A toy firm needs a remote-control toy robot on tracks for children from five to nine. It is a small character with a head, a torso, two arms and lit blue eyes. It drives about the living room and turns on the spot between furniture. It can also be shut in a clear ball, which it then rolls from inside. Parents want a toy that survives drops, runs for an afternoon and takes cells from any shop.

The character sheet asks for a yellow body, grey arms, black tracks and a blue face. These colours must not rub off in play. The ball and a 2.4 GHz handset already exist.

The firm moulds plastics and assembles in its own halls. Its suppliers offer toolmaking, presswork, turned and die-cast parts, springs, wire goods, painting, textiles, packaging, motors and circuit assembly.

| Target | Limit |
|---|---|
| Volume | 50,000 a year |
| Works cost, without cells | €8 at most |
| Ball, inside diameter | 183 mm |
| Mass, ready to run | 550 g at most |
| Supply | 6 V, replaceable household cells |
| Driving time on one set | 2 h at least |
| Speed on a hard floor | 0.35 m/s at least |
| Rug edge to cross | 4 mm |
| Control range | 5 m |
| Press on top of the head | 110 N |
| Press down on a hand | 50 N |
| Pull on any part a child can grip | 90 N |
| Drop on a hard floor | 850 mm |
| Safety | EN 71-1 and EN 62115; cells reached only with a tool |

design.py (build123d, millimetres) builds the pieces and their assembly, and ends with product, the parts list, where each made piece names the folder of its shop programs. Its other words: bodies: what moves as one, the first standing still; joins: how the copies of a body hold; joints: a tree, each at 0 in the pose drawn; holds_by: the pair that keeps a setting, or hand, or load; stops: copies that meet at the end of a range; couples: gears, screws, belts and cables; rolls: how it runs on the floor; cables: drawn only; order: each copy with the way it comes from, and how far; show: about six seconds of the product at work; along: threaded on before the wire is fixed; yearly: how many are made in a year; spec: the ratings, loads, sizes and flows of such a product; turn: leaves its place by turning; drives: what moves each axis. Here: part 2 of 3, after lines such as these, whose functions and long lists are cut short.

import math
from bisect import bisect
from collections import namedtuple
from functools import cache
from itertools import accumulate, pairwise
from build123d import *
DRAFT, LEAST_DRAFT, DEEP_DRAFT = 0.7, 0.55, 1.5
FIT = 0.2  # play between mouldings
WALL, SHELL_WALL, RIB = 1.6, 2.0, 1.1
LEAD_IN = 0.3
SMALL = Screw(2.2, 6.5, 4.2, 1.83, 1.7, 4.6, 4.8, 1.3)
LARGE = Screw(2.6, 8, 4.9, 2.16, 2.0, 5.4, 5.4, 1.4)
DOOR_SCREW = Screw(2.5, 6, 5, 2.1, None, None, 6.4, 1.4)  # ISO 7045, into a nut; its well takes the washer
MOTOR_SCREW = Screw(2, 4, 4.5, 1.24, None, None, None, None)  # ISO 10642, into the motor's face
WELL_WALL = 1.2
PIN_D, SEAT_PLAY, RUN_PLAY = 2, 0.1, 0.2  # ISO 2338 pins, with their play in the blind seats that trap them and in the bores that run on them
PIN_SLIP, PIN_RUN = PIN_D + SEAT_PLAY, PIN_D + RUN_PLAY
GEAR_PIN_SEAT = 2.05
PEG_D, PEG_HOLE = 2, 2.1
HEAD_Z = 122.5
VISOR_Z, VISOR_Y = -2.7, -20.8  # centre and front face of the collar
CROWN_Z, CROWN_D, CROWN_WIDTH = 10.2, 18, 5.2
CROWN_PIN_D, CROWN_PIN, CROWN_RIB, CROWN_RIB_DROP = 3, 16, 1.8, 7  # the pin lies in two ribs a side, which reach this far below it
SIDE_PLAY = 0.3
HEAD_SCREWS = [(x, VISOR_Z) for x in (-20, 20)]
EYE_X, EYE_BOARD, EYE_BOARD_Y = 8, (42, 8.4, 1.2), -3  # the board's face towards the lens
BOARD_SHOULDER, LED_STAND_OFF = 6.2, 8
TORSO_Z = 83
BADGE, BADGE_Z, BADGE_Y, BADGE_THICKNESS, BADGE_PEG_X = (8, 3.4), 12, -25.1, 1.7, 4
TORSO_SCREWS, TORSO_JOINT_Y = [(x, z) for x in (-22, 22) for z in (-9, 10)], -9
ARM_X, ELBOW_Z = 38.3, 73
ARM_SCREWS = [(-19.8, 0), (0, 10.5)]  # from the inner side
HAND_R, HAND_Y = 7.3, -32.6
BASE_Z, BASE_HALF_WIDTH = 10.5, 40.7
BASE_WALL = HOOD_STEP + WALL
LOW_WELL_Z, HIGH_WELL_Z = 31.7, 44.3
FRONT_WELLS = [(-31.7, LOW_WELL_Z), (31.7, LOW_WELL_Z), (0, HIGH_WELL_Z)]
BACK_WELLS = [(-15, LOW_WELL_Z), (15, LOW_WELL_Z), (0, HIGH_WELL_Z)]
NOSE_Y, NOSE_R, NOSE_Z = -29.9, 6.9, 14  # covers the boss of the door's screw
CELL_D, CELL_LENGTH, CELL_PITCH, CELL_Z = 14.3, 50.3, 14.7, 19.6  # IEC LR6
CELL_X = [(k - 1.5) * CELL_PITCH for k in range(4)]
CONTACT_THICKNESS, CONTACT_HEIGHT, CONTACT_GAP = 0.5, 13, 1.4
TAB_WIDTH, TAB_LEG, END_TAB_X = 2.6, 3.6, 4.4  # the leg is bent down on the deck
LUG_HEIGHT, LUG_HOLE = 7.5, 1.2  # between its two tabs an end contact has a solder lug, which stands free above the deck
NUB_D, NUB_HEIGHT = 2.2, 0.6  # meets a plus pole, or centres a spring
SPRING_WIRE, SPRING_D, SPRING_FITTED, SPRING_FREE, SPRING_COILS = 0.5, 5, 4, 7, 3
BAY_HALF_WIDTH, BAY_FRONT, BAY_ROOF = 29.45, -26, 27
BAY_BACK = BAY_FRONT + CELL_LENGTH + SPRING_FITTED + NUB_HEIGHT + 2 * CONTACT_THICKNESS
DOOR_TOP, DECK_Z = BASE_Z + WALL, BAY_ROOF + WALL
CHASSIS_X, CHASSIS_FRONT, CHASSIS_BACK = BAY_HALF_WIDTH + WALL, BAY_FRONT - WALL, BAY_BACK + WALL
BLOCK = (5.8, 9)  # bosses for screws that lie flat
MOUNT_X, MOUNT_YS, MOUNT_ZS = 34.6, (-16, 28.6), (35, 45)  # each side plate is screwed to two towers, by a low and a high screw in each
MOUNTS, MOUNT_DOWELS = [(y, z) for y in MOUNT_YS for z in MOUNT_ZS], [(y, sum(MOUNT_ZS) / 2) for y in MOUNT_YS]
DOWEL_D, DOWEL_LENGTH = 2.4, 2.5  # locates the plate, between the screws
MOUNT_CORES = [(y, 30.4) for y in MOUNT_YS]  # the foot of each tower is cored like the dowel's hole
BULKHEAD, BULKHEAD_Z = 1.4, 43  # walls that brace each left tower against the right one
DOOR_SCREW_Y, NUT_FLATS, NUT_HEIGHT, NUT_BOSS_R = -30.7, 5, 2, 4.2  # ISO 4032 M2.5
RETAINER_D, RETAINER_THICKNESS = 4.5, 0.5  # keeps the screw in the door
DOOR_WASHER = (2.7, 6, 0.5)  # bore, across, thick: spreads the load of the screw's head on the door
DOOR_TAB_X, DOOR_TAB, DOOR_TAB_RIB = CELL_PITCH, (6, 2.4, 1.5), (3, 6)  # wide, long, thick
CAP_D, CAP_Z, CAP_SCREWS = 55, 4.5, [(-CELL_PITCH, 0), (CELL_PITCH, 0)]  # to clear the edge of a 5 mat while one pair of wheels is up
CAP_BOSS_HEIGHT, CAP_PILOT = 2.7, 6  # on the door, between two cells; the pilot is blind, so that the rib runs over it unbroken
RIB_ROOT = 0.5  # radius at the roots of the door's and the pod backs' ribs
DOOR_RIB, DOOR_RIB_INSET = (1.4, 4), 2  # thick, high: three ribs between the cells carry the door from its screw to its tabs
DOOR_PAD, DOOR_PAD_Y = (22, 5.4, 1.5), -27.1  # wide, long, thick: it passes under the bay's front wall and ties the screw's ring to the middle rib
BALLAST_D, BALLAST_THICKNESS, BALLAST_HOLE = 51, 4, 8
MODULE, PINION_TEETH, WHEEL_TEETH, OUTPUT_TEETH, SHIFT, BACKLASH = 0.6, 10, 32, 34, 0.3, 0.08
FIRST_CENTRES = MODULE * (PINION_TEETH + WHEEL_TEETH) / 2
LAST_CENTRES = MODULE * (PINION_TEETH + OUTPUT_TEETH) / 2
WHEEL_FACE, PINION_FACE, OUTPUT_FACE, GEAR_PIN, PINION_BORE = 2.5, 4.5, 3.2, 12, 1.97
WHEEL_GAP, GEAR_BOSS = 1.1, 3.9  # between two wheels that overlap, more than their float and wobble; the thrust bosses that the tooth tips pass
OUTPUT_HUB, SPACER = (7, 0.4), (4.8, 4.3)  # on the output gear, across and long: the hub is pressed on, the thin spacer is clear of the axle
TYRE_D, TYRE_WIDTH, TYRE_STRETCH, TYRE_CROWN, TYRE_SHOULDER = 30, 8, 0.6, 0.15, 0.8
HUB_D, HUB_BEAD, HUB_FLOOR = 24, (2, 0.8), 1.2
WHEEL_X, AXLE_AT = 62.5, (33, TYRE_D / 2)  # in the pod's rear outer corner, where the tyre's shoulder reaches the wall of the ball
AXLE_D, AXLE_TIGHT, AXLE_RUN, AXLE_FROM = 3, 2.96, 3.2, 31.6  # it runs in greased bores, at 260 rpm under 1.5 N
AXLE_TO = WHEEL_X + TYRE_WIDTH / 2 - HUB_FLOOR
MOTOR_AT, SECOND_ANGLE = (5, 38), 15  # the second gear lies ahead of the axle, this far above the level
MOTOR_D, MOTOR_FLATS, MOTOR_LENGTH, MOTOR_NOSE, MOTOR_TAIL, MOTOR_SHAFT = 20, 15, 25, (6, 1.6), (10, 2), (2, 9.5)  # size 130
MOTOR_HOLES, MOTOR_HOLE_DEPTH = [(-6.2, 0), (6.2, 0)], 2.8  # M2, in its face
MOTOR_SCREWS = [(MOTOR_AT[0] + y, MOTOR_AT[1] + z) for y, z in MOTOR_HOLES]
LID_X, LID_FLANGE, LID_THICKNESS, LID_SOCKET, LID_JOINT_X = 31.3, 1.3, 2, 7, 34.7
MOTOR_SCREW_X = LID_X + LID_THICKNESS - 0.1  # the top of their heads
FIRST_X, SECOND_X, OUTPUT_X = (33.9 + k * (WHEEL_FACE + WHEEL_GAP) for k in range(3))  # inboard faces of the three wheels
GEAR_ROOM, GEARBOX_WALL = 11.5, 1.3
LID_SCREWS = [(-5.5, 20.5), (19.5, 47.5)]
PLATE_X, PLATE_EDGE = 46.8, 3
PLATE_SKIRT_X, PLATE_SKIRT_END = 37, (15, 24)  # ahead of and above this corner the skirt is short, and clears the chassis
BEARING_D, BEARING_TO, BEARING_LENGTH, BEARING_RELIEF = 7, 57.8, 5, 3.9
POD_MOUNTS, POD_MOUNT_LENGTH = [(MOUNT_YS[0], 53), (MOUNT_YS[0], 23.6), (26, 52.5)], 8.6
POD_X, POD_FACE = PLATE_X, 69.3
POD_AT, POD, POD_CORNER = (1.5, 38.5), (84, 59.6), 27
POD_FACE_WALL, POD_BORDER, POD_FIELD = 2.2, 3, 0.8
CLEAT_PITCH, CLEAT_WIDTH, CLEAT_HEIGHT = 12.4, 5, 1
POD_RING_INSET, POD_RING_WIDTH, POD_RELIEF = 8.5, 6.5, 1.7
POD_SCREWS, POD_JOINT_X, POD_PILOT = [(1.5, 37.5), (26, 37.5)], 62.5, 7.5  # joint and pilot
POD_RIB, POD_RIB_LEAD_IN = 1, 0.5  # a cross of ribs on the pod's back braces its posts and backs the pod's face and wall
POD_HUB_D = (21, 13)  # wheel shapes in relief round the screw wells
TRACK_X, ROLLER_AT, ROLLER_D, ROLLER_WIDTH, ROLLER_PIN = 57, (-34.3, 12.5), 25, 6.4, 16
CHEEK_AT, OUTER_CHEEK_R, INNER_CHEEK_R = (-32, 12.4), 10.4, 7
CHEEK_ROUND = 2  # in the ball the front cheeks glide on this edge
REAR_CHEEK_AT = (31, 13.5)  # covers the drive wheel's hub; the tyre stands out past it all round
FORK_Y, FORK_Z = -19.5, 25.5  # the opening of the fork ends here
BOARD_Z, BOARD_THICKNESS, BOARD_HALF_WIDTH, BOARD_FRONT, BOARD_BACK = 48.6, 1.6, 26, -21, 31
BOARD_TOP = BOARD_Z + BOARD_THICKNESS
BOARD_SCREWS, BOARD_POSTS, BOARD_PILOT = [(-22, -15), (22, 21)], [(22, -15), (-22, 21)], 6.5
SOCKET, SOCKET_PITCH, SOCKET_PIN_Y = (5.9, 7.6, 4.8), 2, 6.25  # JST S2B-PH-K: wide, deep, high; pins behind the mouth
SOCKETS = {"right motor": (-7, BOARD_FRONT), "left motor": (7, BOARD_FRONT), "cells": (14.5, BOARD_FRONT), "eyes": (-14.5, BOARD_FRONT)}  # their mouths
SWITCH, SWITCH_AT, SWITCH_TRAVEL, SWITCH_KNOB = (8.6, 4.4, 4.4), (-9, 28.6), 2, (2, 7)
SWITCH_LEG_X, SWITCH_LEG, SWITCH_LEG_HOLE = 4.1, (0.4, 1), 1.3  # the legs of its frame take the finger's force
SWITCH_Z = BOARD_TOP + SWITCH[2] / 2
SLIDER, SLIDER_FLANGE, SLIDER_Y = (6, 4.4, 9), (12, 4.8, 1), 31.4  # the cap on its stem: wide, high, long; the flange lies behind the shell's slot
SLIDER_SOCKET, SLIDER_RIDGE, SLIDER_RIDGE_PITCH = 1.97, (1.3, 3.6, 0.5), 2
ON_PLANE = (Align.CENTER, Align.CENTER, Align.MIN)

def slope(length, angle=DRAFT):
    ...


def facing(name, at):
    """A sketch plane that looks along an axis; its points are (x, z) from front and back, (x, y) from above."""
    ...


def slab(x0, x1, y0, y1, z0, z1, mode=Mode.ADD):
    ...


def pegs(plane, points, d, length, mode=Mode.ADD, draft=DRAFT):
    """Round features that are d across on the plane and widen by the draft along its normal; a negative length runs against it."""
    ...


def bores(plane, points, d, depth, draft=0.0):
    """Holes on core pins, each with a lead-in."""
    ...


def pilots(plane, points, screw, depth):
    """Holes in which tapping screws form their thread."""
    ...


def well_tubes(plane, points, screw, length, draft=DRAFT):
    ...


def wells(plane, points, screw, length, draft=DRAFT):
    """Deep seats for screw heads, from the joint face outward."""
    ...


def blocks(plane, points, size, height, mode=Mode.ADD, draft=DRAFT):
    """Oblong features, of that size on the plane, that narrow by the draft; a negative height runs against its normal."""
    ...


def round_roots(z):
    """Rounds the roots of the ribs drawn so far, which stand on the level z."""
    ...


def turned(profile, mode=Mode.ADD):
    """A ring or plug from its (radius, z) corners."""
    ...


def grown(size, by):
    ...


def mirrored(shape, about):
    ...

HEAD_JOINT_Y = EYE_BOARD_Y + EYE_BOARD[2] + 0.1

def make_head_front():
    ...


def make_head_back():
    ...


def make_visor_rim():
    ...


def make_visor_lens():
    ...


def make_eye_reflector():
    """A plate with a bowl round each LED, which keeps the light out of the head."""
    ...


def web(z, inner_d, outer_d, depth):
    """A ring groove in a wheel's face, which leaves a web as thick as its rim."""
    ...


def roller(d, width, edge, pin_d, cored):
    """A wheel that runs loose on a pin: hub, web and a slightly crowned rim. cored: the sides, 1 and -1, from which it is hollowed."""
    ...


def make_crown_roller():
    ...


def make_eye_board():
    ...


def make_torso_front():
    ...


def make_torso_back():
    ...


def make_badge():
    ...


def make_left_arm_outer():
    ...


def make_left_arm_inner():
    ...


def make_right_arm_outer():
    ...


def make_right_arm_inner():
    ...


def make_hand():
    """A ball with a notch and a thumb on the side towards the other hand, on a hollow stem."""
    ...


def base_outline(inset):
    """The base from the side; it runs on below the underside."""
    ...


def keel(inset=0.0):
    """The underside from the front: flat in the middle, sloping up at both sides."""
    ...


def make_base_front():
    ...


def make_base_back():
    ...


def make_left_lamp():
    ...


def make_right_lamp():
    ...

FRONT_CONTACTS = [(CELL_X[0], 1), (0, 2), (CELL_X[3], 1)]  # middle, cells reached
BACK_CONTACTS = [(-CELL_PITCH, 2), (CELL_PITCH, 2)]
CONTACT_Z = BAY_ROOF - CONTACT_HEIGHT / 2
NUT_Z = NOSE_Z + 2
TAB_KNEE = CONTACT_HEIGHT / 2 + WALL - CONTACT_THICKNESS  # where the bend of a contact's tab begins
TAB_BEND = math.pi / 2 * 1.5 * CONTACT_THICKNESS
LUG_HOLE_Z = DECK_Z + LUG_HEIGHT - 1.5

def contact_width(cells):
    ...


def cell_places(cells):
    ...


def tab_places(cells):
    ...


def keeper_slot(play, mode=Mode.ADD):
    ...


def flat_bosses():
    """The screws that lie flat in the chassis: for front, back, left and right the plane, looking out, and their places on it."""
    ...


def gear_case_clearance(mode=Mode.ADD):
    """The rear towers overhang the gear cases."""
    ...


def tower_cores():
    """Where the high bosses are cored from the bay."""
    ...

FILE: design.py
def make_chassis():
    deck, roof, middle = facing("up", DECK_Z), facing("up", BAY_ROOF), (BAY_FRONT + BAY_BACK) / 2
    with BuildPart() as bay:
        blocks(roof, [(0, middle)], (2 * BAY_HALF_WIDTH, BAY_BACK - BAY_FRONT), -20, draft=-DRAFT)
        for y, way, contacts in ((BAY_FRONT, 1, FRONT_CONTACTS), (BAY_BACK, -1, BACK_CONTACTS)):  # ribs that hold the contacts' edges
            blocks(roof, [(0, y)], (70, 3.3), -CONTACT_HEIGHT + 2, Mode.SUBTRACT, LEAST_DRAFT)
            for x, cells in contacts:
                blocks(roof, [(x, y + way * CONTACT_THICKNESS / 2)], (contact_width(cells), CONTACT_THICKNESS), -20, draft=-DRAFT)
                blocks(roof, [(x, y + way * 1.2)], (contact_width(cells) - 2, 2), -20, draft=-DRAFT)
        blocks(roof, [(k * CELL_PITCH, middle) for k in (-1, 0, 1)], (1.3, 36), -4.4, Mode.SUBTRACT)
    with BuildPart() as towers:
        blocks(deck, [(s * MOUNT_X, y) for s in (-1, 1) for y in MOUNT_YS], (2 * BLOCK[1], BLOCK[0]), MOUNT_ZS[1] + BLOCK[0] / 2 - DECK_Z)
        slab(-MOUNT_X, MOUNT_X, -50, 50, 0, 60, Mode.INTERSECT)
        gear_case_clearance(Mode.SUBTRACT)
        blocks(deck, [(0, MOUNT_YS[0]), (0, CHASSIS_BACK - 0.1 - BULKHEAD / 2)], (2 * (MOUNT_X - BLOCK[1] + 1), BULKHEAD), BULKHEAD_Z - DECK_Z)
    with BuildPart() as chassis:
        blocks(deck, [(0, middle)], (2 * CHASSIS_X, CHASSIS_BACK - CHASSIS_FRONT), DOOR_TOP - DECK_Z)
        pegs(deck, [(0, DOOR_SCREW_Y)], 2 * NUT_BOSS_R, NOSE_Z - DECK_Z, draft=-DRAFT)
        slab(-MOUNT_X, MOUNT_X, CHASSIS_FRONT, MOUNT_YS[0] + BLOCK[0] / 2, BAY_ROOF, DECK_Z)
        add(bay.part, mode=Mode.SUBTRACT)
        add(towers.part)
        for plane, places in flat_bosses()[:2]:
            for u, z in places:
                centre = plane.from_local_coords((u, z, slope(z - DECK_Z - 3) - BLOCK[1] / 2))
                blocks(deck, [(centre.X, centre.Y)], BLOCK, z + BLOCK[0] / 2 - DECK_Z)
        for plane, places in flat_bosses():
            pilots(plane.offset(0.05), places, LARGE, -7.6)
        for s in (-1, 1):
            bores(Plane.YZ.offset(s * MOUNT_X), MOUNT_DOWELS + MOUNT_CORES, DOWEL_D + SEAT_PLAY, -s * 7.5, DRAFT)
        blocks(roof, tower_cores(), (2.8, 4), HIGH_WELL_Z - 2.5 - BAY_ROOF, Mode.SUBTRACT)
        board = facing("up", BOARD_Z)
        pegs(board, BOARD_SCREWS + BOARD_POSTS, SMALL.boss, DECK_Z - BOARD_Z)
        pegs(board, BOARD_POSTS, PEG_D, 2.4, draft=-2)
        pilots(board, BOARD_SCREWS, SMALL, -BOARD_PILOT - 0.5)
        pegs(board.offset(-BOARD_PILOT), BOARD_SCREWS, 2.1, -16, Mode.SUBTRACT)
        pegs(board.offset(-2), BOARD_POSTS, 2.1, -20.5, Mode.SUBTRACT)
        with BuildSketch(facing("up", NUT_Z)), Locations((0, DOOR_SCREW_Y)):
            RegularPolygon((NUT_FLATS + FIT) / 2, 6, major_radius=False)
        extrude(amount=DECK_Z - NUT_Z + 1, taper=-LEAST_DRAFT, mode=Mode.SUBTRACT)
        keeper_slot(FIT, Mode.SUBTRACT)
        pegs(facing("up", NOSE_Z), [(0, DOOR_SCREW_Y)], 2.8, 3, Mode.SUBTRACT, 0)
        pegs(facing("up", NOSE_Z), [(0, DOOR_SCREW_Y)], RETAINER_D + 2 * FIT, RETAINER_THICKNESS + 0.1, Mode.SUBTRACT, 0)
        slots = [(x, y) for x in CELL_X for y in (BAY_FRONT + 0.5, BAY_BACK - 0.5)]
        slots += [(x + u, BAY_FRONT + 0.5) for x, cells in FRONT_CONTACTS if cells == 1 for u in tab_places(cells)]
        blocks(roof, slots, (TAB_WIDTH + 2 * FIT, 1), 2, Mode.SUBTRACT, 0)
        blocks(facing("up", DOOR_TOP), [(s * DOOR_TAB_X, CHASSIS_BACK - 0.5) for s in (-1, 1)], (DOOR_TAB[0] + 0.6, 3), DOOR_TAB[2] + 0.3, Mode.SUBTRACT, 0)
        blocks(facing("up", DOOR_TOP), [(0, DOOR_PAD_Y)], grown(DOOR_PAD[:2], 2 * (RIB_ROOT + SIDE_PLAY)), NOSE_Z - DOOR_TOP, Mode.SUBTRACT)
    return chassis.part


def contact_blank(cells):
    """A plate with a nub for each cell and two straight tabs; an end contact also has the lug for its lead."""
    t, end = CONTACT_THICKNESS, TAB_KNEE + TAB_BEND + TAB_LEG
    nubs = [(x, CELL_Z - CONTACT_Z) for x in cell_places(cells)]
    with BuildPart() as blank:
        with BuildSketch():
            RectangleRounded(contact_width(cells) - FIT, CONTACT_HEIGHT, 0.6)
            with Locations(*[(x, end / 2) for x in tab_places(cells)]):
                RectangleRounded(TAB_WIDTH, end, 0.8)
            if cells == 1:
                top = DECK_Z + LUG_HEIGHT - CONTACT_Z
                with Locations((0, top / 2)):
                    RectangleRounded(TAB_WIDTH, top, 0.8)
                with Locations((0, LUG_HOLE_Z - CONTACT_Z)):
                    Circle(LUG_HOLE / 2, mode=Mode.SUBTRACT)
        extrude(amount=t)
        for z, mode in ((t, Mode.ADD), (0, Mode.SUBTRACT)):
            pegs(facing("up", z + NUB_HEIGHT), nubs, NUB_D, -NUB_HEIGHT, mode, 45)
    return blank.part


def contact(cells):
    """As fitted: its tabs pass through the deck and are bent down on it."""
    blank, bend = contact_blank(cells), Axis((0, TAB_KNEE, 2 * CONTACT_THICKNESS), (1, 0, 0))
    with BuildPart() as tabs:
        for x in tab_places(cells):
            slab(x - TAB_WIDTH / 2 - FIT, x + TAB_WIDTH / 2 + FIT, TAB_KNEE, 20, -1, 1)
    with BuildPart() as legs:
        add(blank)
        add(tabs.part, mode=Mode.INTERSECT)
        split(bisect_by=Plane.ZX.offset(TAB_KNEE + TAB_BEND))
    with BuildPart() as fitted:
        add(blank)
        add(tabs.part, mode=Mode.SUBTRACT)
        revolve(fitted.faces().filter_by(Axis.Y).filter_by_position(Axis.Y, TAB_KNEE - 0.1, TAB_KNEE + 0.1), bend, 90)
        add(legs.part.moved(Pos(0, -TAB_BEND)).rotate(bend, 90))
    return fitted.part


def make_link_contact():
    return contact(2)


def make_end_contact():
    return contact(1)


def make_cell_spring():
    with BuildPart() as spring:
        Cylinder(SPRING_D / 2, SPRING_FITTED, align=ON_PLANE)
        Cylinder(SPRING_D / 2 - SPRING_WIRE, SPRING_FITTED, align=ON_PLANE, mode=Mode.SUBTRACT)
    return spring.part


DOOR_FRONT, DOOR_SEAT_Z = -30.5, BASE_Z + 2.1
CAP_JOINT_Z = CAP_Z + 2 + SMALL.floor


def make_door():
    under, top = facing("up", BASE_Z), facing("up", DOOR_TOP)
    back = BAY_BACK - DOOR_RIB_INSET
    with BuildPart() as ribs:
        for k in (-1, 0, 1):
            front = BAY_FRONT + (DOOR_RIB_INSET if k else DOOR_RIB_INSET / 2)  # the middle rib runs on over the pad
            blocks(top, [(k * CELL_PITCH, (front + back) / 2)], (DOOR_RIB[0], back - front), DOOR_RIB[1])
        blocks(top, [(0, DOOR_PAD_Y)], DOOR_PAD[:2], DOOR_PAD[2])
        round_roots(DOOR_TOP)
    with BuildPart() as door:
        blocks(top, [(0, (DOOR_FRONT + CHASSIS_BACK) / 2)], (2 * CHASSIS_X, CHASSIS_BACK - DOOR_FRONT), -WALL, draft=2)
        for end in (BASE_Z, NOSE_Z):
            pegs(top, [(0, NOSE_Y)], 2 * NOSE_R, end - DOOR_TOP, draft=-1)
        slab(-10, 10, CHASSIS_FRONT - 0.1, 0, DOOR_TOP, 20, Mode.SUBTRACT)
        add(ribs.part)
        pegs(facing("up", DOOR_SEAT_Z), [(0, DOOR_SCREW_Y)], DOOR_SCREW.well, -3, Mode.SUBTRACT)
        pegs(under, [(0, DOOR_SCREW_Y)], 2.7, 5, Mode.SUBTRACT, 0)
        for s in (-1, 1):
            for wide, front in ((DOOR_TAB[0], BAY_BACK + 0.3), (DOOR_TAB_RIB[0], BAY_BACK - DOOR_TAB_RIB[1])):  # a tab, and its rib between two cells
                slab(s * DOOR_TAB_X - wide / 2, s * DOOR_TAB_X + wide / 2, front, CHASSIS_BACK + DOOR_TAB[1], DOOR_TOP, DOOR_TOP + DOOR_TAB[2])
        ring = CAP_D - 2 * WALL - FIT  # centres the belly cap and bears on the ballast
        pegs(under, [(0, 0)], ring, CAP_Z + WALL + BALLAST_THICKNESS - BASE_Z, draft=-10)
        pegs(under, [(0, 0)], ring - 2 * WALL, -2, Mode.SUBTRACT)
        joint = facing("up", CAP_JOINT_Z)
        pegs(joint, CAP_SCREWS, SMALL.boss, BASE_Z - CAP_JOINT_Z)
        pegs(top, CAP_SCREWS, SMALL.boss, CAP_BOSS_HEIGHT, draft=-20)
        pilots(joint, CAP_SCREWS, SMALL, CAP_PILOT)
    return door.part


def make_belly_cap():
    rim, joint = facing("up", BASE_Z), facing("up", CAP_JOINT_Z)
    with BuildPart() as cap:
        pegs(rim, [(0, 0)], CAP_D, CAP_Z - BASE_Z, draft=-1)
        fillet(cap.edges().sort_by(Axis.Z)[0], 1)
        pegs(rim, [(0, 0)], CAP_D - 2 * WALL, CAP_Z + WALL - BASE_Z, Mode.SUBTRACT, -1)
        well_tubes(joint, CAP_SCREWS, SMALL, -2.5)
        wells(joint, CAP_SCREWS, SMALL, -5)
    return cap.part


def make_ballast():
    with BuildPart() as ballast:
        with BuildSketch():
            Circle(BALLAST_D / 2)
            with Locations(*CAP_SCREWS):
                Circle(BALLAST_HOLE / 2, mode=Mode.SUBTRACT)
        extrude(amount=BALLAST_THICKNESS)
    return ballast.part


# ---- Drive. Side plates, lids and pods are drawn in the side view: X to the rear, Y up, Z outward from the robot's middle

def halfway(a, b):
    return tuple((p + q) / 2 for p, q in zip(a, b))


def between(a, reach_a, b, reach_b):
    """The point at these distances from a and b, ahead of the line between them."""
    span = math.dist(a, b)
    turn = math.atan2(b[1] - a[1], b[0] - a[0]) - math.acos((reach_a ** 2 + span ** 2 - reach_b ** 2) / (2 * reach_a * span))
    return a[0] + reach_a * math.cos(turn), a[1] + reach_a * math.sin(turn)


SECOND_AT = (AXLE_AT[0] - LAST_CENTRES * math.cos(math.radians(SECOND_ANGLE)), AXLE_AT[1] + LAST_CENTRES * math.sin(math.radians(SECOND_ANGLE)))
FIRST_AT = between(MOTOR_AT, FIRST_CENTRES, SECOND_AT, FIRST_CENTRES)
OUTPUT_FROM, OUTPUT_TO = OUTPUT_X - SPACER[1], OUTPUT_X + OUTPUT_FACE + OUTPUT_HUB[1]
GEAR_LENGTH, PLATE_INSIDE = WHEEL_FACE + PINION_FACE, PLATE_X - WALL
FIRST_PIN_X, SECOND_PIN_X = LID_X + 1, PLATE_X - 0.8 - GEAR_PIN


def gearbox_outline(reach, x):
    with BuildSketch(facing("up", x)) as outline:
        for a, b in pairwise((MOTOR_AT, FIRST_AT, SECOND_AT, AXLE_AT)):
            SlotCenterPoint(halfway(a, b), b, 2 * reach)
    return outline.sketch


def gearbox(reach, x0, x1, mode=Mode.ADD, draft=DRAFT):
    """A body round the gear train that narrows outward by the draft."""
    loft([gearbox_outline(reach, x0), gearbox_outline(reach - slope(x1 - x0, draft), x1)], ruled=True, mode=mode)


@cache
def plate_body(inset):
    """The grey side of the base, which fills the shells' opening and continues their sloping underside."""
    with BuildPart() as body:
        extrude(facing("up", LID_X - inset) * base_outline(BASE_WALL + 0.1 + inset), PLATE_X - LID_X, taper=DRAFT)
        fillet([e for e in body.edges().group_by(Axis.Z)[-1] if e.center().Y > 6], PLATE_EDGE - inset)
        with BuildSketch(Plane.ZY):
            Polygon(*keel(inset), align=None)
        extrude(amount=50, both=True, mode=Mode.INTERSECT)
    return body.part


def skirt_cut():
    with BuildPart() as cut:
        blocks(facing("up", PLATE_SKIRT_X), [(PLATE_SKIRT_END[0] - 35, PLATE_SKIRT_END[1] + 25)], (70, 50), -12, draft=-3)
    return cut.part


@cache
def make_left_side_plate():
    mount, lid, face = facing("up", MOUNT_X), facing("up", LID_JOINT_X), facing("up", PLATE_X)
    rim = LID_X + LID_FLANGE
    with BuildPart() as inside:
        well_tubes(mount, MOUNTS, LARGE, 15)
        pegs(lid, LID_SCREWS, SMALL.boss, 15)
        pegs(face.offset(-POD_MOUNT_LENGTH), POD_MOUNTS, LARGE.boss, 10)
        blocks(mount, MOUNT_DOWELS, (DOWEL_D + FIT, 4), 15, draft=-DRAFT)
        blocks(face.offset(0.6 - POD_MOUNT_LENGTH), MOUNT_DOWELS, (RIB, 70), 10, draft=-DRAFT)  # ribs that lead the weight from the screws into the plate
        add(plate_body(WALL / 2), mode=Mode.INTERSECT)
    with BuildPart() as plate:
        add(plate_body(0))
        add(plate_body(WALL), mode=Mode.SUBTRACT)
        add(skirt_cut(), mode=Mode.SUBTRACT)
        gearbox(GEAR_ROOM + GEARBOX_WALL + FIT, LID_X - 1, rim, Mode.SUBTRACT, 0)
        add(gearbox_walls())
        add(inside.part)
        gearbox(GEAR_ROOM, rim, PLATE_INSIDE, Mode.SUBTRACT)
        pegs(mount, MOUNT_DOWELS, DOWEL_D, -DOWEL_LENGTH, draft=-2)
        for at, d, x in ((FIRST_AT, 4.4, FIRST_X + GEAR_LENGTH), (SECOND_AT, GEAR_BOSS, SECOND_X + GEAR_LENGTH), (AXLE_AT, OUTPUT_HUB[0], OUTPUT_TO)):  # thrust faces
            pegs(facing("up", x + FIT), [at], d, PLATE_X - 0.5 - x - FIT)
        pegs(face, [AXLE_AT], BEARING_D, BEARING_TO - PLATE_X, draft=-DRAFT)
        bores(facing("up", FIRST_X + GEAR_LENGTH + FIT), [FIRST_AT], GEAR_PIN_SEAT, FIRST_PIN_X + GEAR_PIN - FIRST_X - GEAR_LENGTH - FIT)
        bores(facing("up", SECOND_X + GEAR_LENGTH + FIT), [SECOND_AT], GEAR_PIN_SEAT, SECOND_PIN_X + GEAR_PIN - SECOND_X - GEAR_LENGTH - FIT)
        bearing = BEARING_TO - BEARING_LENGTH
        bores(facing("up", OUTPUT_TO + FIT), [AXLE_AT], BEARING_RELIEF, bearing - OUTPUT_TO - FIT, LEAST_DRAFT)
        bores(facing("up", bearing), [AXLE_AT], AXLE_RUN, BEARING_LENGTH)
        wells(mount, MOUNTS, LARGE, 15)
        pilots(lid, LID_SCREWS, SMALL, 8)
        pilots(face, POD_MOUNTS, LARGE, -10)
    return plate.part


def gearbox_walls():
    """The case round the gears: inside the side plate it thickens towards its root, and where it stands out below it narrows outward."""
    rim, reach = LID_X + LID_FLANGE, GEAR_ROOM + GEARBOX_WALL
    with BuildPart() as hidden:
        gearbox(reach, rim, PLATE_X, draft=-DRAFT)
        add(plate_body(WALL / 2), mode=Mode.INTERSECT)
    with BuildPart() as walls:
        gearbox(reach - 0.05, rim, PLATE_X)
        add(hidden.part)
    return walls.part


def motor_outline(play, x):
    with BuildSketch(facing("up", x)) as outline, Locations(MOTOR_AT):
        Circle(MOTOR_D / 2 + play)
        Rectangle(30, MOTOR_FLATS + 2 * play, mode=Mode.INTERSECT)
    return outline.sketch


@cache
def make_left_gear_lid():
    joint, floor, socket = facing("up", LID_JOINT_X), LID_X + LID_THICKNESS, LID_X - LID_SOCKET
    with BuildPart() as lid:
        with BuildSketch(facing("up", LID_X)):
            add(gearbox_outline(GEAR_ROOM + GEARBOX_WALL, 0))
            for at, root in zip(LID_SCREWS, (FIRST_AT, MOTOR_AT)):
                SlotCenterPoint(halfway(at, root), at, SMALL.well + 2 * WELL_WALL + 0.6)
        extrude(amount=LID_FLANGE)
        gearbox(GEAR_ROOM - 0.1, LID_X + LID_FLANGE, floor, draft=10)
        loft([motor_outline(1.5, LID_X), motor_outline(1.5 - slope(LID_SOCKET), socket)], ruled=True)
        loft([motor_outline(0.05, LID_X), motor_outline(0.05 + slope(LID_SOCKET, 1.5), socket)], ruled=True, mode=Mode.SUBTRACT)
        well_tubes(joint, LID_SCREWS, SMALL, LID_X - LID_JOINT_X)
        wells(joint, LID_SCREWS, SMALL, -5)
        bores(facing("up", LID_X), [MOTOR_AT], MOTOR_NOSE[0] + SEAT_PLAY, LID_THICKNESS)  # the motor's nose sets the first mesh
        pegs(facing("up", LID_X), MOTOR_SCREWS, MOTOR_SCREW.d + FIT, LID_THICKNESS, Mode.SUBTRACT, 0)
        pegs(facing("up", MOTOR_SCREW_X - MOTOR_SCREW.head_h), MOTOR_SCREWS, MOTOR_SCREW.d, MOTOR_SCREW.head_h + FIT, Mode.SUBTRACT, 45)
        for at, d, x, bore, end in ((FIRST_AT, 5, FIRST_X, GEAR_PIN_SEAT, FIRST_PIN_X), (SECOND_AT, GEAR_BOSS, SECOND_X, GEAR_PIN_SEAT, SECOND_PIN_X),
                                    (AXLE_AT, 6, OUTPUT_FROM, AXLE_RUN, LID_X)):  # open, so that an anvil backs the axle while the wheel is pressed on
            thrust = facing("up", x - FIT)
            pegs(thrust, [at], d, LID_X + 1 - x + FIT)
            bores(thrust, [at], bore, end - x + FIT - 0.1)
    return lid.part


def make_right_side_plate():
    return mirrored(make_left_side_plate(), Plane.XY)


def make_right_gear_lid():
    return mirrored(make_left_gear_lid(), Plane.XY)


def teeth(count, z):
    """Involute teeth of 20 degrees, the first on +X; pinions are shifted out, wheels in and thinned. They are long, to stay in mesh over the pins' play."""
    shift, addendum, dedendum, thinned = (SHIFT, 1.3, 1.15, 0) if count == PINION_TEETH else (-SHIFT, 0.9, 1.55, BACKLASH)
    pitch, pressure = MODULE * count / 2, math.radians(20)
    base, root, tip = pitch * math.cos(pressure), pitch - MODULE * dedendum, pitch + MODULE * addendum
    involute = lambda angle: math.tan(angle) - angle
    half = lambda r: (math.pi / 2 + 2 * shift * math.tan(pressure) - thinned / MODULE) / count + involute(pressure) - involute(math.acos(min(base / r, 1)))
    at = lambda r, angle: (r * math.cos(angle), r * math.sin(angle))
    foot, edges = max(base, root), []
    for k in range(count):
        middle, step = 2 * math.pi * k / count, 2 * math.pi / count
        for s in (-1, 1):
            edges.append(Edge.make_three_point_arc(*(at(r, middle + s * half(r)) for r in (foot, (foot + tip) / 2, tip))))
            if root < foot:
                edges.append(Edge.make_line(at(root, middle + s * half(foot)), at(foot, middle + s * half(foot))))
        edges.append(Edge.make_line(at(tip, middle - half(tip)), at(tip, middle + half(tip))))
        edges.append(Edge.make_line(at(root, middle + half(foot)), at(root, middle + step - half(foot))))
    return facing("up", z) * Face(Wire(edges))


def make_pinion():
    with BuildPart() as pinion:
        extrude(teeth(PINION_TEETH, 0), PINION_FACE, dir=(0, 0, 1))
        bores(Plane.XY, [(0, 0)], PINION_BORE, PINION_FACE)
    return pinion.part


def make_compound_gear():
    with BuildPart() as gear:
        extrude(teeth(WHEEL_TEETH, 0), WHEEL_FACE, dir=(0, 0, 1))
        extrude(teeth(PINION_TEETH, WHEEL_FACE), PINION_FACE, dir=(0, 0, 1))
        add(web(0, 5, 14.4, 1), mode=Mode.SUBTRACT)
        bores(Plane.XY, [(0, 0)], PIN_RUN, GEAR_LENGTH)
    return gear.part


def make_output_gear():
    with BuildPart() as gear:
        extrude(teeth(OUTPUT_TEETH, 0), OUTPUT_FACE, dir=(0, 0, 1))
        add(web(OUTPUT_FACE, OUTPUT_HUB[0], 15.2, -1.4), mode=Mode.SUBTRACT)
        pegs(facing("up", OUTPUT_FACE), [(0, 0)], *OUTPUT_HUB, draft=-3)
        pegs(Plane.XY, [(0, 0)], SPACER[0] + 0.1, -SPACER[1], draft=-DRAFT)
        bores(facing("up", OUTPUT_TO - OUTPUT_X), [(0, 0)], AXLE_TIGHT, OUTPUT_X - OUTPUT_TO)
        pegs(Plane.XY, [(0, 0)], AXLE_D + SEAT_PLAY, -SPACER[1], Mode.SUBTRACT, 0)
    return gear.part


def make_axle():  # the knurls under output gear and hub are 0.05 over size, and are drawn plain
    with BuildPart() as axle:
        Cylinder(AXLE_D / 2, AXLE_TO - AXLE_FROM, align=ON_PLANE)
        chamfer(axle.edges().filter_by(GeomType.CIRCLE), LEAD_IN)
    return axle.part


def make_hub():
    r, half, (bead, high) = HUB_D / 2, TYRE_WIDTH / 2, HUB_BEAD
    with BuildPart() as hub:
        upper = [(r + high, bead / 2 - 0.3), (r, bead / 2), (r - 0.1, half), (r - 1.6, half), (r - 1.7, 0.9), (3.5, 0.9), (3.4, half), (0, half)]
        turned(upper + [(x, -z) for x, z in reversed(upper)])
        bores(facing("up", -half), [(0, 0)], AXLE_TIGHT, TYRE_WIDTH - HUB_FLOOR)
    return hub.part


def make_tyre():
    r, bore, half, (bead, high) = TYRE_D / 2, (HUB_D - TYRE_STRETCH) / 2, TYRE_WIDTH / 2, HUB_BEAD
    with BuildPart() as tyre:
        with BuildSketch(Plane.XZ):
            with BuildLine():
                Polyline((r - TYRE_CROWN, half), (bore - 0.1, half), (bore, bead / 2), (bore + high, bead / 2 - 0.3),
                         (bore + high, 0.3 - bead / 2), (bore, -bead / 2), (bore - 0.1, -half), (r - TYRE_CROWN, -half))
                ThreePointArc((r - TYRE_CROWN, -half), (r, 0), (r - TYRE_CROWN, half))
            make_face()
            fillet(vertices().group_by(Axis.X)[-1], TYRE_SHOULDER)
        revolve(axis=Axis.Z)
    return tyre.part


# ---- Track pods

def pod_outline(inset, x):
    with BuildSketch(facing("up", x)) as outline, Locations(POD_AT):
        RectangleRounded(*grown(POD, -2 * inset), POD_CORNER - inset)
    return outline.sketch


def pod_oval(inset, x0, x1, mode=Mode.ADD, draft=DRAFT):
    """The track's outline, made smaller by inset, narrowing outward by the draft."""
    extrude(pod_outline(inset, x0), x1 - x0, taper=draft, mode=mode)


@cache
def pod_body(inset, x1, cheek_r=None):
    """The track, which outside has cleats; with cheek_r, also the cheeks of the roller in front and of the wheel behind."""
    with BuildPart() as body:
        with BuildSketch(facing("up", POD_X)):
            track = pod_outline(inset, 0)
            add(track)
            for at, r in ((CHEEK_AT, cheek_r), (REAR_CHEEK_AT, OUTER_CHEEK_R)) if cheek_r else ():
                with Locations(at):
                    Circle(r - inset)
            if not inset:
                rim = track.wire()
                top, pitch = rim.param_at_point((POD_AT[0], POD_AT[1] + POD[1] / 2, 0)), CLEAT_PITCH / rim.length
                places = [(top + k * pitch) % 1 for k in range(-6, 7)] + [(top + 0.5 + k * pitch) % 1 for k in (-1, 0, 1)]
                with Locations(*[Location(Plane(rim @ u, x_dir=rim % u, z_dir=(0, 0, 1))) for u in places]):
                    Rectangle(CLEAT_WIDTH + 0.3, 2 * CLEAT_HEIGHT)
        extrude(amount=x1 - POD_X, taper=DRAFT)
    return body.part


def pod_notches(play, to_roller, to_wheel):
    """The openings for roller and wheel: open towards the pod's back, which fills them again up to these."""
    start = facing("up", POD_X - 1)
    with BuildPart() as notches:
        blocks(start, [(FORK_Y - 20, FORK_Z - 20)], (40.4 - 2 * play, 40.4 - 2 * play), to_roller - POD_X + 1)
        pegs(start, [AXLE_AT], TYRE_D + 3 - 2 * play, to_wheel - POD_X + 1, draft=-DRAFT)
    return notches.part


FORK_IN, FORK_OUT = (TRACK_X + s * (ROLLER_WIDTH / 2 + SIDE_PLAY) for s in (-1, 1))
SLOT_IN, SLOT_OUT = WHEEL_X - TYRE_WIDTH / 2 - 1, POD_FACE - POD_FACE_WALL


@cache
def make_left_pod():
    field, inside, joint = POD_FACE - POD_FIELD, POD_FACE - POD_FACE_WALL, facing("up", POD_JOINT_X)
    with BuildPart() as relief:  # a chain run with a large and a small wheel
        pod_oval(POD_RING_INSET, field - 0.1, field + POD_RELIEF, draft=50)
        extrude(pod_outline(POD_RING_INSET + POD_RING_WIDTH - 2.6, field + POD_RELIEF + 0.1), -POD_RELIEF - 0.3, taper=50, mode=Mode.SUBTRACT)
        for at, d in zip(POD_SCREWS, POD_HUB_D):
            pegs(facing("up", field - 0.1), [at], d, POD_RELIEF + 0.1, draft=-40)
        pegs(facing("up", field + 1), POD_SCREWS[:1], POD_HUB_D[0] - 8, 1, Mode.SUBTRACT, 30)
        pegs(facing("up", field), POD_SCREWS[:1], 9, POD_RELIEF + 0.1, draft=-15)
    shoulder = POD_FACE + 0.1 - CHEEK_ROUND
    with BuildPart() as cheeks:
        pegs(facing("up", shoulder - 1), [CHEEK_AT, REAR_CHEEK_AT], 2 * (OUTER_CHEEK_R - slope(shoulder - 1 - POD_X)), CHEEK_ROUND + 1, draft=-DRAFT)
        fillet(cheeks.edges().group_by(Axis.Z)[-1], CHEEK_ROUND)
    with BuildPart() as pod:
        add(pod_body(0, shoulder - 1, OUTER_CHEEK_R))
        add(pod_body(0, field))
        pod_oval(0.4, field, POD_FACE, draft=35)
        extrude(pod_outline(POD_BORDER, POD_FACE), -POD_FIELD, taper=30, mode=Mode.SUBTRACT)
        add(cheeks.part)
        add(pod_body(WALL, inside, OUTER_CHEEK_R), mode=Mode.SUBTRACT)
        add(pod_notches(0, FORK_OUT, SLOT_OUT), mode=Mode.SUBTRACT)
        add(relief.part)
        well_tubes(joint, POD_SCREWS, LARGE, inside - POD_JOINT_X)
        wells(joint, POD_SCREWS, LARGE, 10)
        pegs(facing("up", FORK_OUT), [ROLLER_AT], 5, inside - FORK_OUT)
        bores(facing("up", FORK_OUT), [ROLLER_AT], PIN_SLIP, TRACK_X + ROLLER_PIN / 2 + FIT - FORK_OUT)
    return pod.part


@cache
def make_left_pod_back():
    floor, tip = POD_X + WALL, SLOT_OUT - FIT
    with BuildPart() as ribs:
        for size in ((100, POD_RIB), (POD_RIB, 100)):
            blocks(facing("up", tip), POD_SCREWS[:1], size, floor - tip, draft=-LEAST_DRAFT)
        round_roots(floor)
        pod_oval(WALL + FIT, POD_X, SLOT_OUT, Mode.INTERSECT)
        chamfer(ribs.edges().group_by(Axis.Z)[-1].sort_by_distance((*POD_SCREWS[0], tip))[-4:], POD_RIB_LEAD_IN)
        pegs(facing("up", POD_JOINT_X - FIT), POD_SCREWS, LARGE.well + 2 * WELL_WALL + 4 * FIT, 6, Mode.SUBTRACT, 3)  # room for the pod's screw wells
    with BuildPart() as fillers:
        add(pod_body(0, SLOT_IN + 1, INNER_CHEEK_R))
        add(pod_notches(0.15, FORK_IN, SLOT_IN), mode=Mode.INTERSECT)
        extrude(pod_outline(WALL, SLOT_IN), floor - SLOT_IN, taper=DRAFT, mode=Mode.SUBTRACT)
        pegs(facing("up", floor), [CHEEK_AT], 2 * (INNER_CHEEK_R - WALL), 7, Mode.SUBTRACT)
        pegs(facing("up", floor), [REAR_CHEEK_AT], 2 * (OUTER_CHEEK_R - WALL - 0.1), SLOT_IN - floor, Mode.SUBTRACT)
    with BuildPart() as back:
        add(pod_body(WALL + FIT, floor, INNER_CHEEK_R))
        add(fillers.part)
        add(ribs.part)
        pegs(facing("up", POD_JOINT_X), POD_SCREWS, LARGE.boss, floor - POD_JOINT_X)
        pilots(facing("up", POD_JOINT_X), POD_SCREWS, LARGE, -POD_PILOT - 0.5)
        pegs(facing("up", POD_JOINT_X - POD_PILOT), POD_SCREWS, 2.4, -10, Mode.SUBTRACT, DEEP_DRAFT)
        pegs(facing("up", FORK_IN), [ROLLER_AT], 6.4, floor - FORK_IN)
        bores(facing("up", FORK_IN), [ROLLER_AT], PIN_SLIP, TRACK_X - ROLLER_PIN / 2 - FORK_IN)
        bores(facing("up", POD_X), [AXLE_AT], BEARING_D + 0.1, WALL)
        pegs(facing("up", POD_X), POD_MOUNTS, LARGE.d + 0.2, WALL, Mode.SUBTRACT, 0)
    return back.part


def make_right_pod():
    return mirrored(make_left_pod(), Plane.XY)


def make_right_pod_back():
    return mirrored(make_left_pod_back(), Plane.XY)


def make_roller():
    return roller(ROLLER_D, ROLLER_WIDTH, 0.9, PIN_D, (1,))  # plain on the side towards the base


# ---- Main board and bought parts

SOCKET_PINS = {name: [(x + s * SOCKET_PITCH / 2, y + SOCKET_PIN_Y) for s in (-1, 1)] for name, (x, y) in SOCKETS.items()}
SWITCH_PINS = [(SWITCH_AT[0] + k * SWITCH_TRAVEL, SWITCH_AT[1]) for k in (-1, 0, 1)]

SWITCH_LEGS = [(SWITCH_AT[0] + s * SWITCH_LEG_X, SWITCH_AT[1]) for s in (-1, 1)]
LED_PITCH, LEAD_D, LEAD_HOLE = 2.54, 0.5, 0.9
LED_PINS = [(x + s * LED_PITCH / 2, 0) for x in (-EYE_X, EYE_X) for s in (-1, 1)]
EYE_PADS = [(s * 1.25, -2.4) for s in (-1, 1)]
BOARD_CORNER, BOARD_SCREW_HOLE, BOARD_PEG_HOLE = 2, 2.4, 2.2
PLUG_OUT, PLUG_Z = 2.2, 2.4  # how far a plug stands out of its socket, and the height of its leads
TERMINAL = (4, 8.4, -23.2)  # on the motor's end cap


def make_main_board():
    with BuildPart() as board:
        with BuildSketch():
            with Locations((0, (BOARD_FRONT + BOARD_BACK) / 2)):
                RectangleRounded(2 * BOARD_HALF_WIDTH, BOARD_BACK - BOARD_FRONT, BOARD_CORNER)
            for places, d in ((BOARD_SCREWS, BOARD_SCREW_HOLE), (BOARD_POSTS, BOARD_PEG_HOLE), (SWITCH_LEGS, SWITCH_LEG_HOLE), (sum(SOCKET_PINS.values(), SWITCH_PINS), LEAD_HOLE)):
                with Locations(*places):
                    Circle(d / 2, mode=Mode.SUBTRACT)
        extrude(amount=BOARD_THICKNESS)
    return board.part


def make_socket():
    wide, deep, high = SOCKET
    with BuildPart() as socket:
        slab(-wide / 2, wide / 2, 0, deep, 0, high)
        slab(-2.4, 2.4, 0, 4.8, 0.6, high - 0.6, Mode.SUBTRACT)
        slab(-0.8, 0.8, 0, 4.8, 1, high, Mode.SUBTRACT)  # keyway
        pegs(Plane.XY, [(s * SOCKET_PITCH / 2, SOCKET_PIN_Y) for s in (-1, 1)], LEAD_D, -2.6, draft=0)
    return socket.part


def make_plug():
    with BuildPart() as plug:
        slab(-2.42, 2.42, -PLUG_OUT, 4.8, 0.6, SOCKET[2] - 0.6)
        slab(-0.7, 0.7, -PLUG_OUT, 4.5, 1, SOCKET[2])
        slab(-2.9, 2.9, -PLUG_OUT, 0.8 - PLUG_OUT, 0.6, SOCKET[2])
    return plug.part


def make_switch():
    (wide, deep, high), knob = SWITCH, SWITCH_KNOB[0]
    with BuildPart() as switch:
        slab(-wide / 2, wide / 2, -deep / 2, deep / 2, 0, high)
        slab(-(knob + SWITCH_TRAVEL) / 2, (knob + SWITCH_TRAVEL) / 2, -1, deep, (high - knob) / 2 - 0.05, (high + knob) / 2 + 0.05, Mode.SUBTRACT)
        pegs(Plane.XY, [(x - SWITCH_AT[0], 0) for x, _ in SWITCH_PINS], LEAD_D, -2.6, draft=0)
        blocks(Plane.XY, [(s * SWITCH_LEG_X, 0) for s in (-1, 1)], SWITCH_LEG, -2.6, draft=0)
    return switch.part


def make_switch_knob():
    knob, length = SWITCH_KNOB
    with BuildPart() as slider:
        slab(-knob / 2, knob / 2, -0.95, SWITCH[1] / 2 + length, -knob / 2, knob / 2)
    return slider.part


def make_switch_cap():
    """Pressed on the switch's stem; its ridged end stands 4 out of the base's back."""
    depth = SWITCH_AT[1] + SWITCH[1] / 2 + SWITCH_KNOB[1] - SLIDER_Y
    with BuildPart() as cap:
        for wide, high, long in (SLIDER_FLANGE, SLIDER):
            blocks(Plane.XY, [(0, 0)], (wide, high), long)
        blocks(facing("up", SLIDER[2]), [(k * SLIDER_RIDGE_PITCH, 0) for k in (-1, 0, 1)], SLIDER_RIDGE[:2], SLIDER_RIDGE[2], draft=15)
        blocks(Plane.XY, [(0, 0)], (SLIDER_SOCKET, SLIDER_SOCKET), depth, Mode.SUBTRACT, 0)
        blocks(Plane.XY, [(0, 0)], grown((SLIDER_SOCKET, SLIDER_SOCKET), 2 * LEAD_IN), LEAD_IN, Mode.SUBTRACT, 45)
    return cap.part


def make_led():
    with BuildPart() as led:
        turned([(0, 0), (2.9, 0), (2.9, 1), (2.5, 1), (2.5, 8.6), (0, 8.6)])
        fillet(led.edges().sort_by(Axis.Z)[-1], 2.4)
        pegs(Plane.XY, [(s * LED_PITCH / 2, 0) for s in (-1, 1)], LEAD_D, -LED_STAND_OFF - EYE_BOARD[2] - 1, draft=0)
    return led.part


def make_motor():
    x, y, z = TERMINAL
    with BuildPart() as motor:
        pegs(Plane.XY, [(0, 0)], MOTOR_D, -MOTOR_LENGTH, draft=0)
        slab(-20, 20, -MOTOR_FLATS / 2, MOTOR_FLATS / 2, -30, 0, Mode.INTERSECT)
        pegs(Plane.XY, [(0, 0)], *MOTOR_NOSE, draft=0)
        pegs(facing("up", -MOTOR_LENGTH), [(0, 0)], MOTOR_TAIL[0], -MOTOR_TAIL[1], draft=0)
        for s in (-1, 1):
            slab(s * x - 0.15, s * x + 0.15, MOTOR_FLATS / 2, y + 0.8, z - 1, z + 1)
        pegs(facing("up", 2), [(0, 0)], MOTOR_SHAFT[0] + 0.05, -MOTOR_LENGTH - 3, Mode.SUBTRACT, 0)
        pegs(facing("up", -3), [(0, 0)], 13, -15, Mode.SUBTRACT, 0)
        pegs(Plane.XY, MOTOR_HOLES, MOTOR_SCREW.d, -MOTOR_HOLE_DEPTH, Mode.SUBTRACT, 0)
    return motor.part


def make_armature():
    with BuildPart() as armature:
        pegs(facing("up", MOTOR_SHAFT[1]), [(0, 0)], MOTOR_SHAFT[0], -MOTOR_SHAFT[1] - MOTOR_LENGTH - 0.8, draft=0)
        pegs(facing("up", -3.1), [(0, 0)], 12.4, -14.8, draft=0)
    return armature.part


def make_capacitor():
    with BuildPart() as capacitor:
        Cylinder(1.8, 1.6, rotation=(90, 0, 0))
        Cylinder(0.25, 2 * TERMINAL[0] - 0.3, rotation=(0, 90, 0))
    return capacitor.part


def make_cell():
    r, top = CELL_D / 2, CELL_LENGTH - 1.2
    with BuildPart() as cell:
        turned([(0, 0), (r - 0.4, 0), (r, 0.5), (r, top - 0.5), (r - 0.4, top), (2.55, top), (2.55, CELL_LENGTH), (0, CELL_LENGTH)])
    return cell.part


def make_pin(length, d=PIN_D):
    with BuildPart() as pin:
        Cylinder(d / 2, length, align=ON_PLANE)
        chamfer(pin.edges().filter_by(GeomType.CIRCLE), d / 10)
    return pin.part


def make_screw(screw, tip_d, tip_length):
    """A pan head with a cross recess."""
    r, head, high = screw.d / 2, screw.head_d / 2, screw.head_h
    with BuildPart() as made:
        turned([(0, -screw.length), (tip_d / 2, -screw.length), (r, tip_length - screw.length), (r, 0), (head, 0), (head, 0.55 * high), (0.66 * head, high), (0, high)])
        for size in ((1.1 * screw.d, 0.6), (0.6, 1.1 * screw.d)):
            blocks(facing("up", high), [(0, 0)], size, -0.6 * high, Mode.SUBTRACT, 5)
    return made.part


def make_motor_screw():
    """A countersunk head with a hexagon socket."""
    d, length, head_d, head_h = MOTOR_SCREW[:4]
    with BuildPart() as made:
        turned([(0, -length), (d / 2 - 0.2, -length), (d / 2, 0.2 - length), (d / 2, -head_h), (head_d / 2 - 0.01, 0), (0, 0)])
        with BuildSketch():
            RegularPolygon(0.65, 6, major_radius=False)
        extrude(amount=-0.75, mode=Mode.SUBTRACT)
    return made.part


def make_retainer():
    with BuildPart() as washer:
        Cylinder(RETAINER_D / 2, RETAINER_THICKNESS, align=ON_PLANE)
        Cylinder(DOOR_SCREW.d / 2, RETAINER_THICKNESS, align=ON_PLANE, mode=Mode.SUBTRACT)
    return washer.part


def make_door_washer():
    bore, across, thick = DOOR_WASHER
    with BuildPart() as washer:
        Cylinder(across / 2, thick, align=ON_PLANE)
        Cylinder(bore / 2, thick, align=ON_PLANE, mode=Mode.SUBTRACT)
    return washer.part


def make_nut():
    with BuildPart() as nut:
        with BuildSketch():
            RegularPolygon(NUT_FLATS / 2, 6, major_radius=False)
            Circle(DOOR_SCREW.d / 2, mode=Mode.SUBTRACT)
        extrude(amount=NUT_HEIGHT)
    return nut.part


# ---- Places; side 1 is the robot's left, at +x

SIDES = (1, -1)


def outward(side, x, at, turn=0.0):
    """On an axis across the robot, looking outward; at is (y, z), and turn is seen from +x."""
    return Location(Plane(origin=(side * x, *at), x_dir=(0, 1, 0), z_dir=(side, 0, 0))) * Rot(0, 0, side * turn)


def upright(side, x, at):
    """The same with Y up on both sides."""
    return outward(side, x, at, 90 - 90 * side)


def side_view(x=0.0, at=(0, 0)):
    return outward(1, x, at)


def along_y(way, x, y, z):
    return Location(Plane(origin=(x, y, z), x_dir=(-way, 0, 0), z_dir=(0, way, 0)))


def meshed(driver_at, driver_turn, driven_at, count):
    """The turn of a wheel that puts a gap opposite the tooth of the pinion that drives it."""
    line = math.degrees(math.atan2(driven_at[1] - driver_at[1], driven_at[0] - driver_at[0]))
    return line + 180 + 180 / count - (driver_turn - line) * PINION_TEETH / count


FIRST_TURN = meshed(MOTOR_AT, 0, FIRST_AT, WHEEL_TEETH)
SECOND_TURN = meshed(FIRST_AT, FIRST_TURN, SECOND_AT, WHEEL_TEETH)
OUTPUT_TURN = meshed(SECOND_AT, SECOND_TURN, AXLE_AT, OUTPUT_TEETH)
CELL_WAYS = [1, -1, 1, -1]  # where each cell's plus pole points along y
BAY_ENDS = {1: BAY_FRONT, -1: BAY_BACK}  # the wall behind a minus pole


if __name__ == "__main__":
    head, torso = Pos(0, 0, HEAD_Z), Pos(0, 0, TORSO_Z)
    eye_z = HEAD_Z + VISOR_Z
    visor = along_y(-1, 0, VISOR_Y, eye_z)
    left_arm, right_arm = (side_view(s * ARM_X, (0, ELBOW_Z)) for s in SIDES)
    small, large, door_screw = make_screw(SMALL, 0.4, 1.76), make_screw(LARGE, 0.5, 2.08), make_screw(DOOR_SCREW, 1.9, 0.3)
    hand, led, cell, spring, link, end = make_hand(), make_led(), make_cell(), make_cell_spring(), make_link_contact(), make_end_contact()
    motor, armature, capacitor, socket, plug = make_motor(), make_armature(), make_capacitor(), make_socket(), make_plug()
    pinion, compound, output, axle, hub, tyre = make_pinion(), make_compound_gear(), make_output_gear(), make_axle(), make_hub(), make_tyre()
    front_roller, gear_pin, roller_pin, motor_screw = make_roller(), make_pin(GEAR_PIN), make_pin(ROLLER_PIN), make_motor_screw()
    assembly = Compound(children=[
        make_chassis(),  # Chassis-1
        make_base_front(),  # Base front-1
        make_base_back(),  # Base back-1
        make_left_lamp(),  # Left lamp-1
        make_right_lamp(),  # Right lamp-1
        torso * make_torso_front(),  # Torso front-1
        torso * make_torso_back(),  # Torso back-1
        along_y(-1, 0, BADGE_Y, TORSO_Z + BADGE_Z) * make_badge(),  # Badge-1
        left_arm * make_left_arm_outer(),  # Left arm outer-1
        left_arm * make_left_arm_inner(),  # Left arm inner-1
        right_arm * make_right_arm_outer(),  # Right arm outer-1
        right_arm * make_right_arm_inner(),  # Right arm inner-1
        *[outward(s, ARM_X, (HAND_Y, ELBOW_Z)) * hand for s in SIDES],  # Hand
        head * make_head_front(),  # Head front-1
        head * make_head_back(),  # Head back-1
        visor * make_visor_rim(),  # Visor rim-1
        visor * make_visor_lens(),  # Visor lens-1
        visor * make_eye_reflector(),  # Eye reflector-1
        side_view(0, (0, HEAD_Z + CROWN_Z)) * make_crown_roller(),  # Crown roller-1
        side_view(-CROWN_PIN / 2, (0, HEAD_Z + CROWN_Z)) * make_pin(CROWN_PIN, CROWN_PIN_D),  # Crown pin-1
        along_y(-1, 0, EYE_BOARD_Y + EYE_BOARD[2], eye_z) * make_eye_board(),  # Eye board-1
        *[along_y(-1, s * EYE_X, EYE_BOARD_Y - LED_STAND_OFF, eye_z) * led for s in SIDES],  # Eye LED
        side_view() * make_left_side_plate(),  # Left side plate-1
        side_view() * make_right_side_plate(),  # Right side plate-1
        side_view() * make_left_gear_lid(),  # Left gear lid-1
        side_view() * make_right_gear_lid(),  # Right gear lid-1
        *[upright(s, LID_X, MOTOR_AT) * motor for s in SIDES],  # Motor
        *[upright(s, LID_X, MOTOR_AT) * armature for s in SIDES],  # Armature
        *[upright(s, LID_X, MOTOR_AT) * Pos(0, *TERMINAL[1:]) * capacitor for s in SIDES],  # Motor capacitor
        *[outward(s, FIRST_X - 0.3, MOTOR_AT) * pinion for s in SIDES],  # Pinion
        *[outward(s, x, at, turn) * compound for s in SIDES for x, at, turn in ((FIRST_X, FIRST_AT, FIRST_TURN), (SECOND_X, SECOND_AT, SECOND_TURN))],  # Compound gear
        *[outward(s, x, at) * gear_pin for s in SIDES for x, at in ((FIRST_PIN_X, FIRST_AT), (SECOND_PIN_X, SECOND_AT))],  # Gear pin
        *[outward(s, OUTPUT_X, AXLE_AT, OUTPUT_TURN) * output for s in SIDES],  # Output gear
        *[outward(s, AXLE_FROM, AXLE_AT) * axle for s in SIDES],  # Axle
        *[outward(s, WHEEL_X, AXLE_AT) * hub for s in SIDES],  # Hub
        *[outward(s, WHEEL_X, AXLE_AT) * tyre for s in SIDES],  # Tyre
        side_view() * make_left_pod(),  # Left pod-1
        side_view() * make_right_pod(),  # Right pod-1
        side_view() * make_left_pod_back(),  # Left pod back-1
        side_view() * make_right_pod_back(),  # Right pod back-1
        *[outward(s, TRACK_X, ROLLER_AT) * front_roller for s in SIDES],  # Roller
        *[outward(s, TRACK_X - ROLLER_PIN / 2, ROLLER_AT) * roller_pin for s in SIDES],  # Roller pin
        Pos(0, 0, BOARD_Z) * make_main_board(),  # Main board-1
        *[Pos(*at, BOARD_TOP) * socket for at in SOCKETS.values()],  # Socket
        *[Pos(*at, BOARD_TOP) * plug for at in SOCKETS.values()],  # Plug
        Pos(*SWITCH_AT, BOARD_TOP) * make_switch(),  # Switch-1
        Pos(SWITCH_AT[0] + SWITCH_TRAVEL / 2, SWITCH_AT[1], SWITCH_Z) * make_switch_knob(),  # Switch knob-1
        along_y(1, SWITCH_AT[0] + SWITCH_TRAVEL / 2, SLIDER_Y, SWITCH_Z) * make_switch_cap(),  # Switch cap-1
        *[along_y(way, x, BAY_ENDS[way], CONTACT_Z) * link for way, row in ((1, FRONT_CONTACTS), (-1, BACK_CONTACTS)) for x, cells in row if cells == 2],  # Link contact
        *[along_y(1, x, BAY_FRONT, CONTACT_Z) * end for x, cells in FRONT_CONTACTS if cells == 1],  # End contact
        *[along_y(way, x, BAY_ENDS[way] + way * CONTACT_THICKNESS, CELL_Z) * spring for x, way in zip(CELL_X, CELL_WAYS)],  # Cell spring
        *[along_y(way, x, BAY_ENDS[way] + way * (CONTACT_THICKNESS + SPRING_FITTED), CELL_Z) * cell for x, way in zip(CELL_X, CELL_WAYS)],  # Cell
        make_door(),  # Door-1
        make_belly_cap(),  # Belly cap-1
        Pos(0, 0, CAP_Z + WALL) * make_ballast(),  # Ballast-1
        Pos(0, DOOR_SCREW_Y, NUT_Z) * make_nut(),  # Door nut-1
        Pos(0, DOOR_SCREW_Y, NOSE_Z) * make_retainer(),  # Door screw retainer-1
        Pos(0, DOOR_SCREW_Y, DOOR_SEAT_Z - DOOR_WASHER[2]) * make_door_washer(),  # Door washer-1
        Pos(0, DOOR_SCREW_Y, DOOR_SEAT_Z - DOOR_WASHER[2]) * Rot(180, 0, 0) * door_screw,  # Door screw-1
        *[Pos(*at, CAP_JOINT_Z - SMALL.floor) * Rot(180, 0, 0) * small for at in CAP_SCREWS],  # Cap screw
        *[Pos(*at, BOARD_TOP) * small for at in BOARD_SCREWS],  # Board screw
        *[outward(s, LID_JOINT_X - SMALL.floor, at) * Rot(180, 0, 0) * small for s in SIDES for at in LID_SCREWS],  # Lid screw
        *[outward(s, MOTOR_SCREW_X, at) * motor_screw for s in SIDES for at in MOTOR_SCREWS],  # Motor screw
        *[outward(s, ARM_X - SMALL.floor, (y, ELBOW_Z + z)) * Rot(180, 0, 0) * small for s in SIDES for y, z in ARM_SCREWS],  # Arm screw
        *[along_y(1, x, HEAD_JOINT_Y + SMALL.floor, HEAD_Z + z) * small for x, z in HEAD_SCREWS],  # Head screw
        *[along_y(1, x, TORSO_JOINT_Y + LARGE.floor, TORSO_Z + z) * large for x, z in TORSO_SCREWS],  # Torso screw
        *[along_y(-1, x, CHASSIS_FRONT - LARGE.floor, z) * large for x, z in FRONT_WELLS],  # Front screw
        *[along_y(1, x, CHASSIS_BACK + LARGE.floor, z) * large for x, z in BACK_WELLS],  # Back screw
        *[outward(s, MOUNT_X + LARGE.floor, at) * large for s in SIDES for at in MOUNTS],  # Plate screw
        *[outward(s, POD_X + WALL, at) * large for s in SIDES for at in POD_MOUNTS],  # Pod back screw
        *[outward(s, POD_JOINT_X + LARGE.floor, at) * large for s in SIDES for at in POD_SCREWS],  # Pod screw
    ])


# ---- The product

YELLOW, GREY, BLACK, BLUE = "#f0c92e plastic", "#9b9da3 plastic", "#1c1c1e plastic", "#0a5aa0 plastic"
ACETAL = "acetal (POM)"


def made(material, finish, *names, **flags):
    return {name: {"folder": name.lower().replace(" ", "_"), "material": material, "finish": finish, **flags} for name in names}


def both_hands(*names):
    return [f"{hand} {name}" for name in names for hand in ("Left", "Right")]


def copies(name, *numbers):
    return [f"{name}-{k}" for k in numbers]


def put(names, way=None, travel=40):
    names = [names] if isinstance(names, str) else names
    return {"put": names, "from": list(way), "travel": travel} if way else {"put": names}


def group(name, *steps):
    return {"group": name, "steps": list(steps)}


UP, DOWN, FRONT, BACK = (0, 0, 1), (0, 0, -1), (0, -1, 0), (0, 1, 0)
Side = namedtuple("Side", "name hand sign k pair three four out inward")
LEFT = Side("left", "Left", 1, 1, (1, 2), (1, 2, 3), (1, 2, 3, 4), (1, 0, 0), (-1, 0, 0))
RIGHT = Side("right", "Right", -1, 2, (3, 4), (4, 5, 6), (5, 6, 7, 8), (-1, 0, 0), (1, 0, 0))
MOTOR = "130 can motor 6 V 9000 rpm 1 mNm, stall 0.9 A, knurled shaft, two M2 holes in its face"
SLIDE_SWITCH = "right-angle slide switch SPDT 50 V 0.3 A"
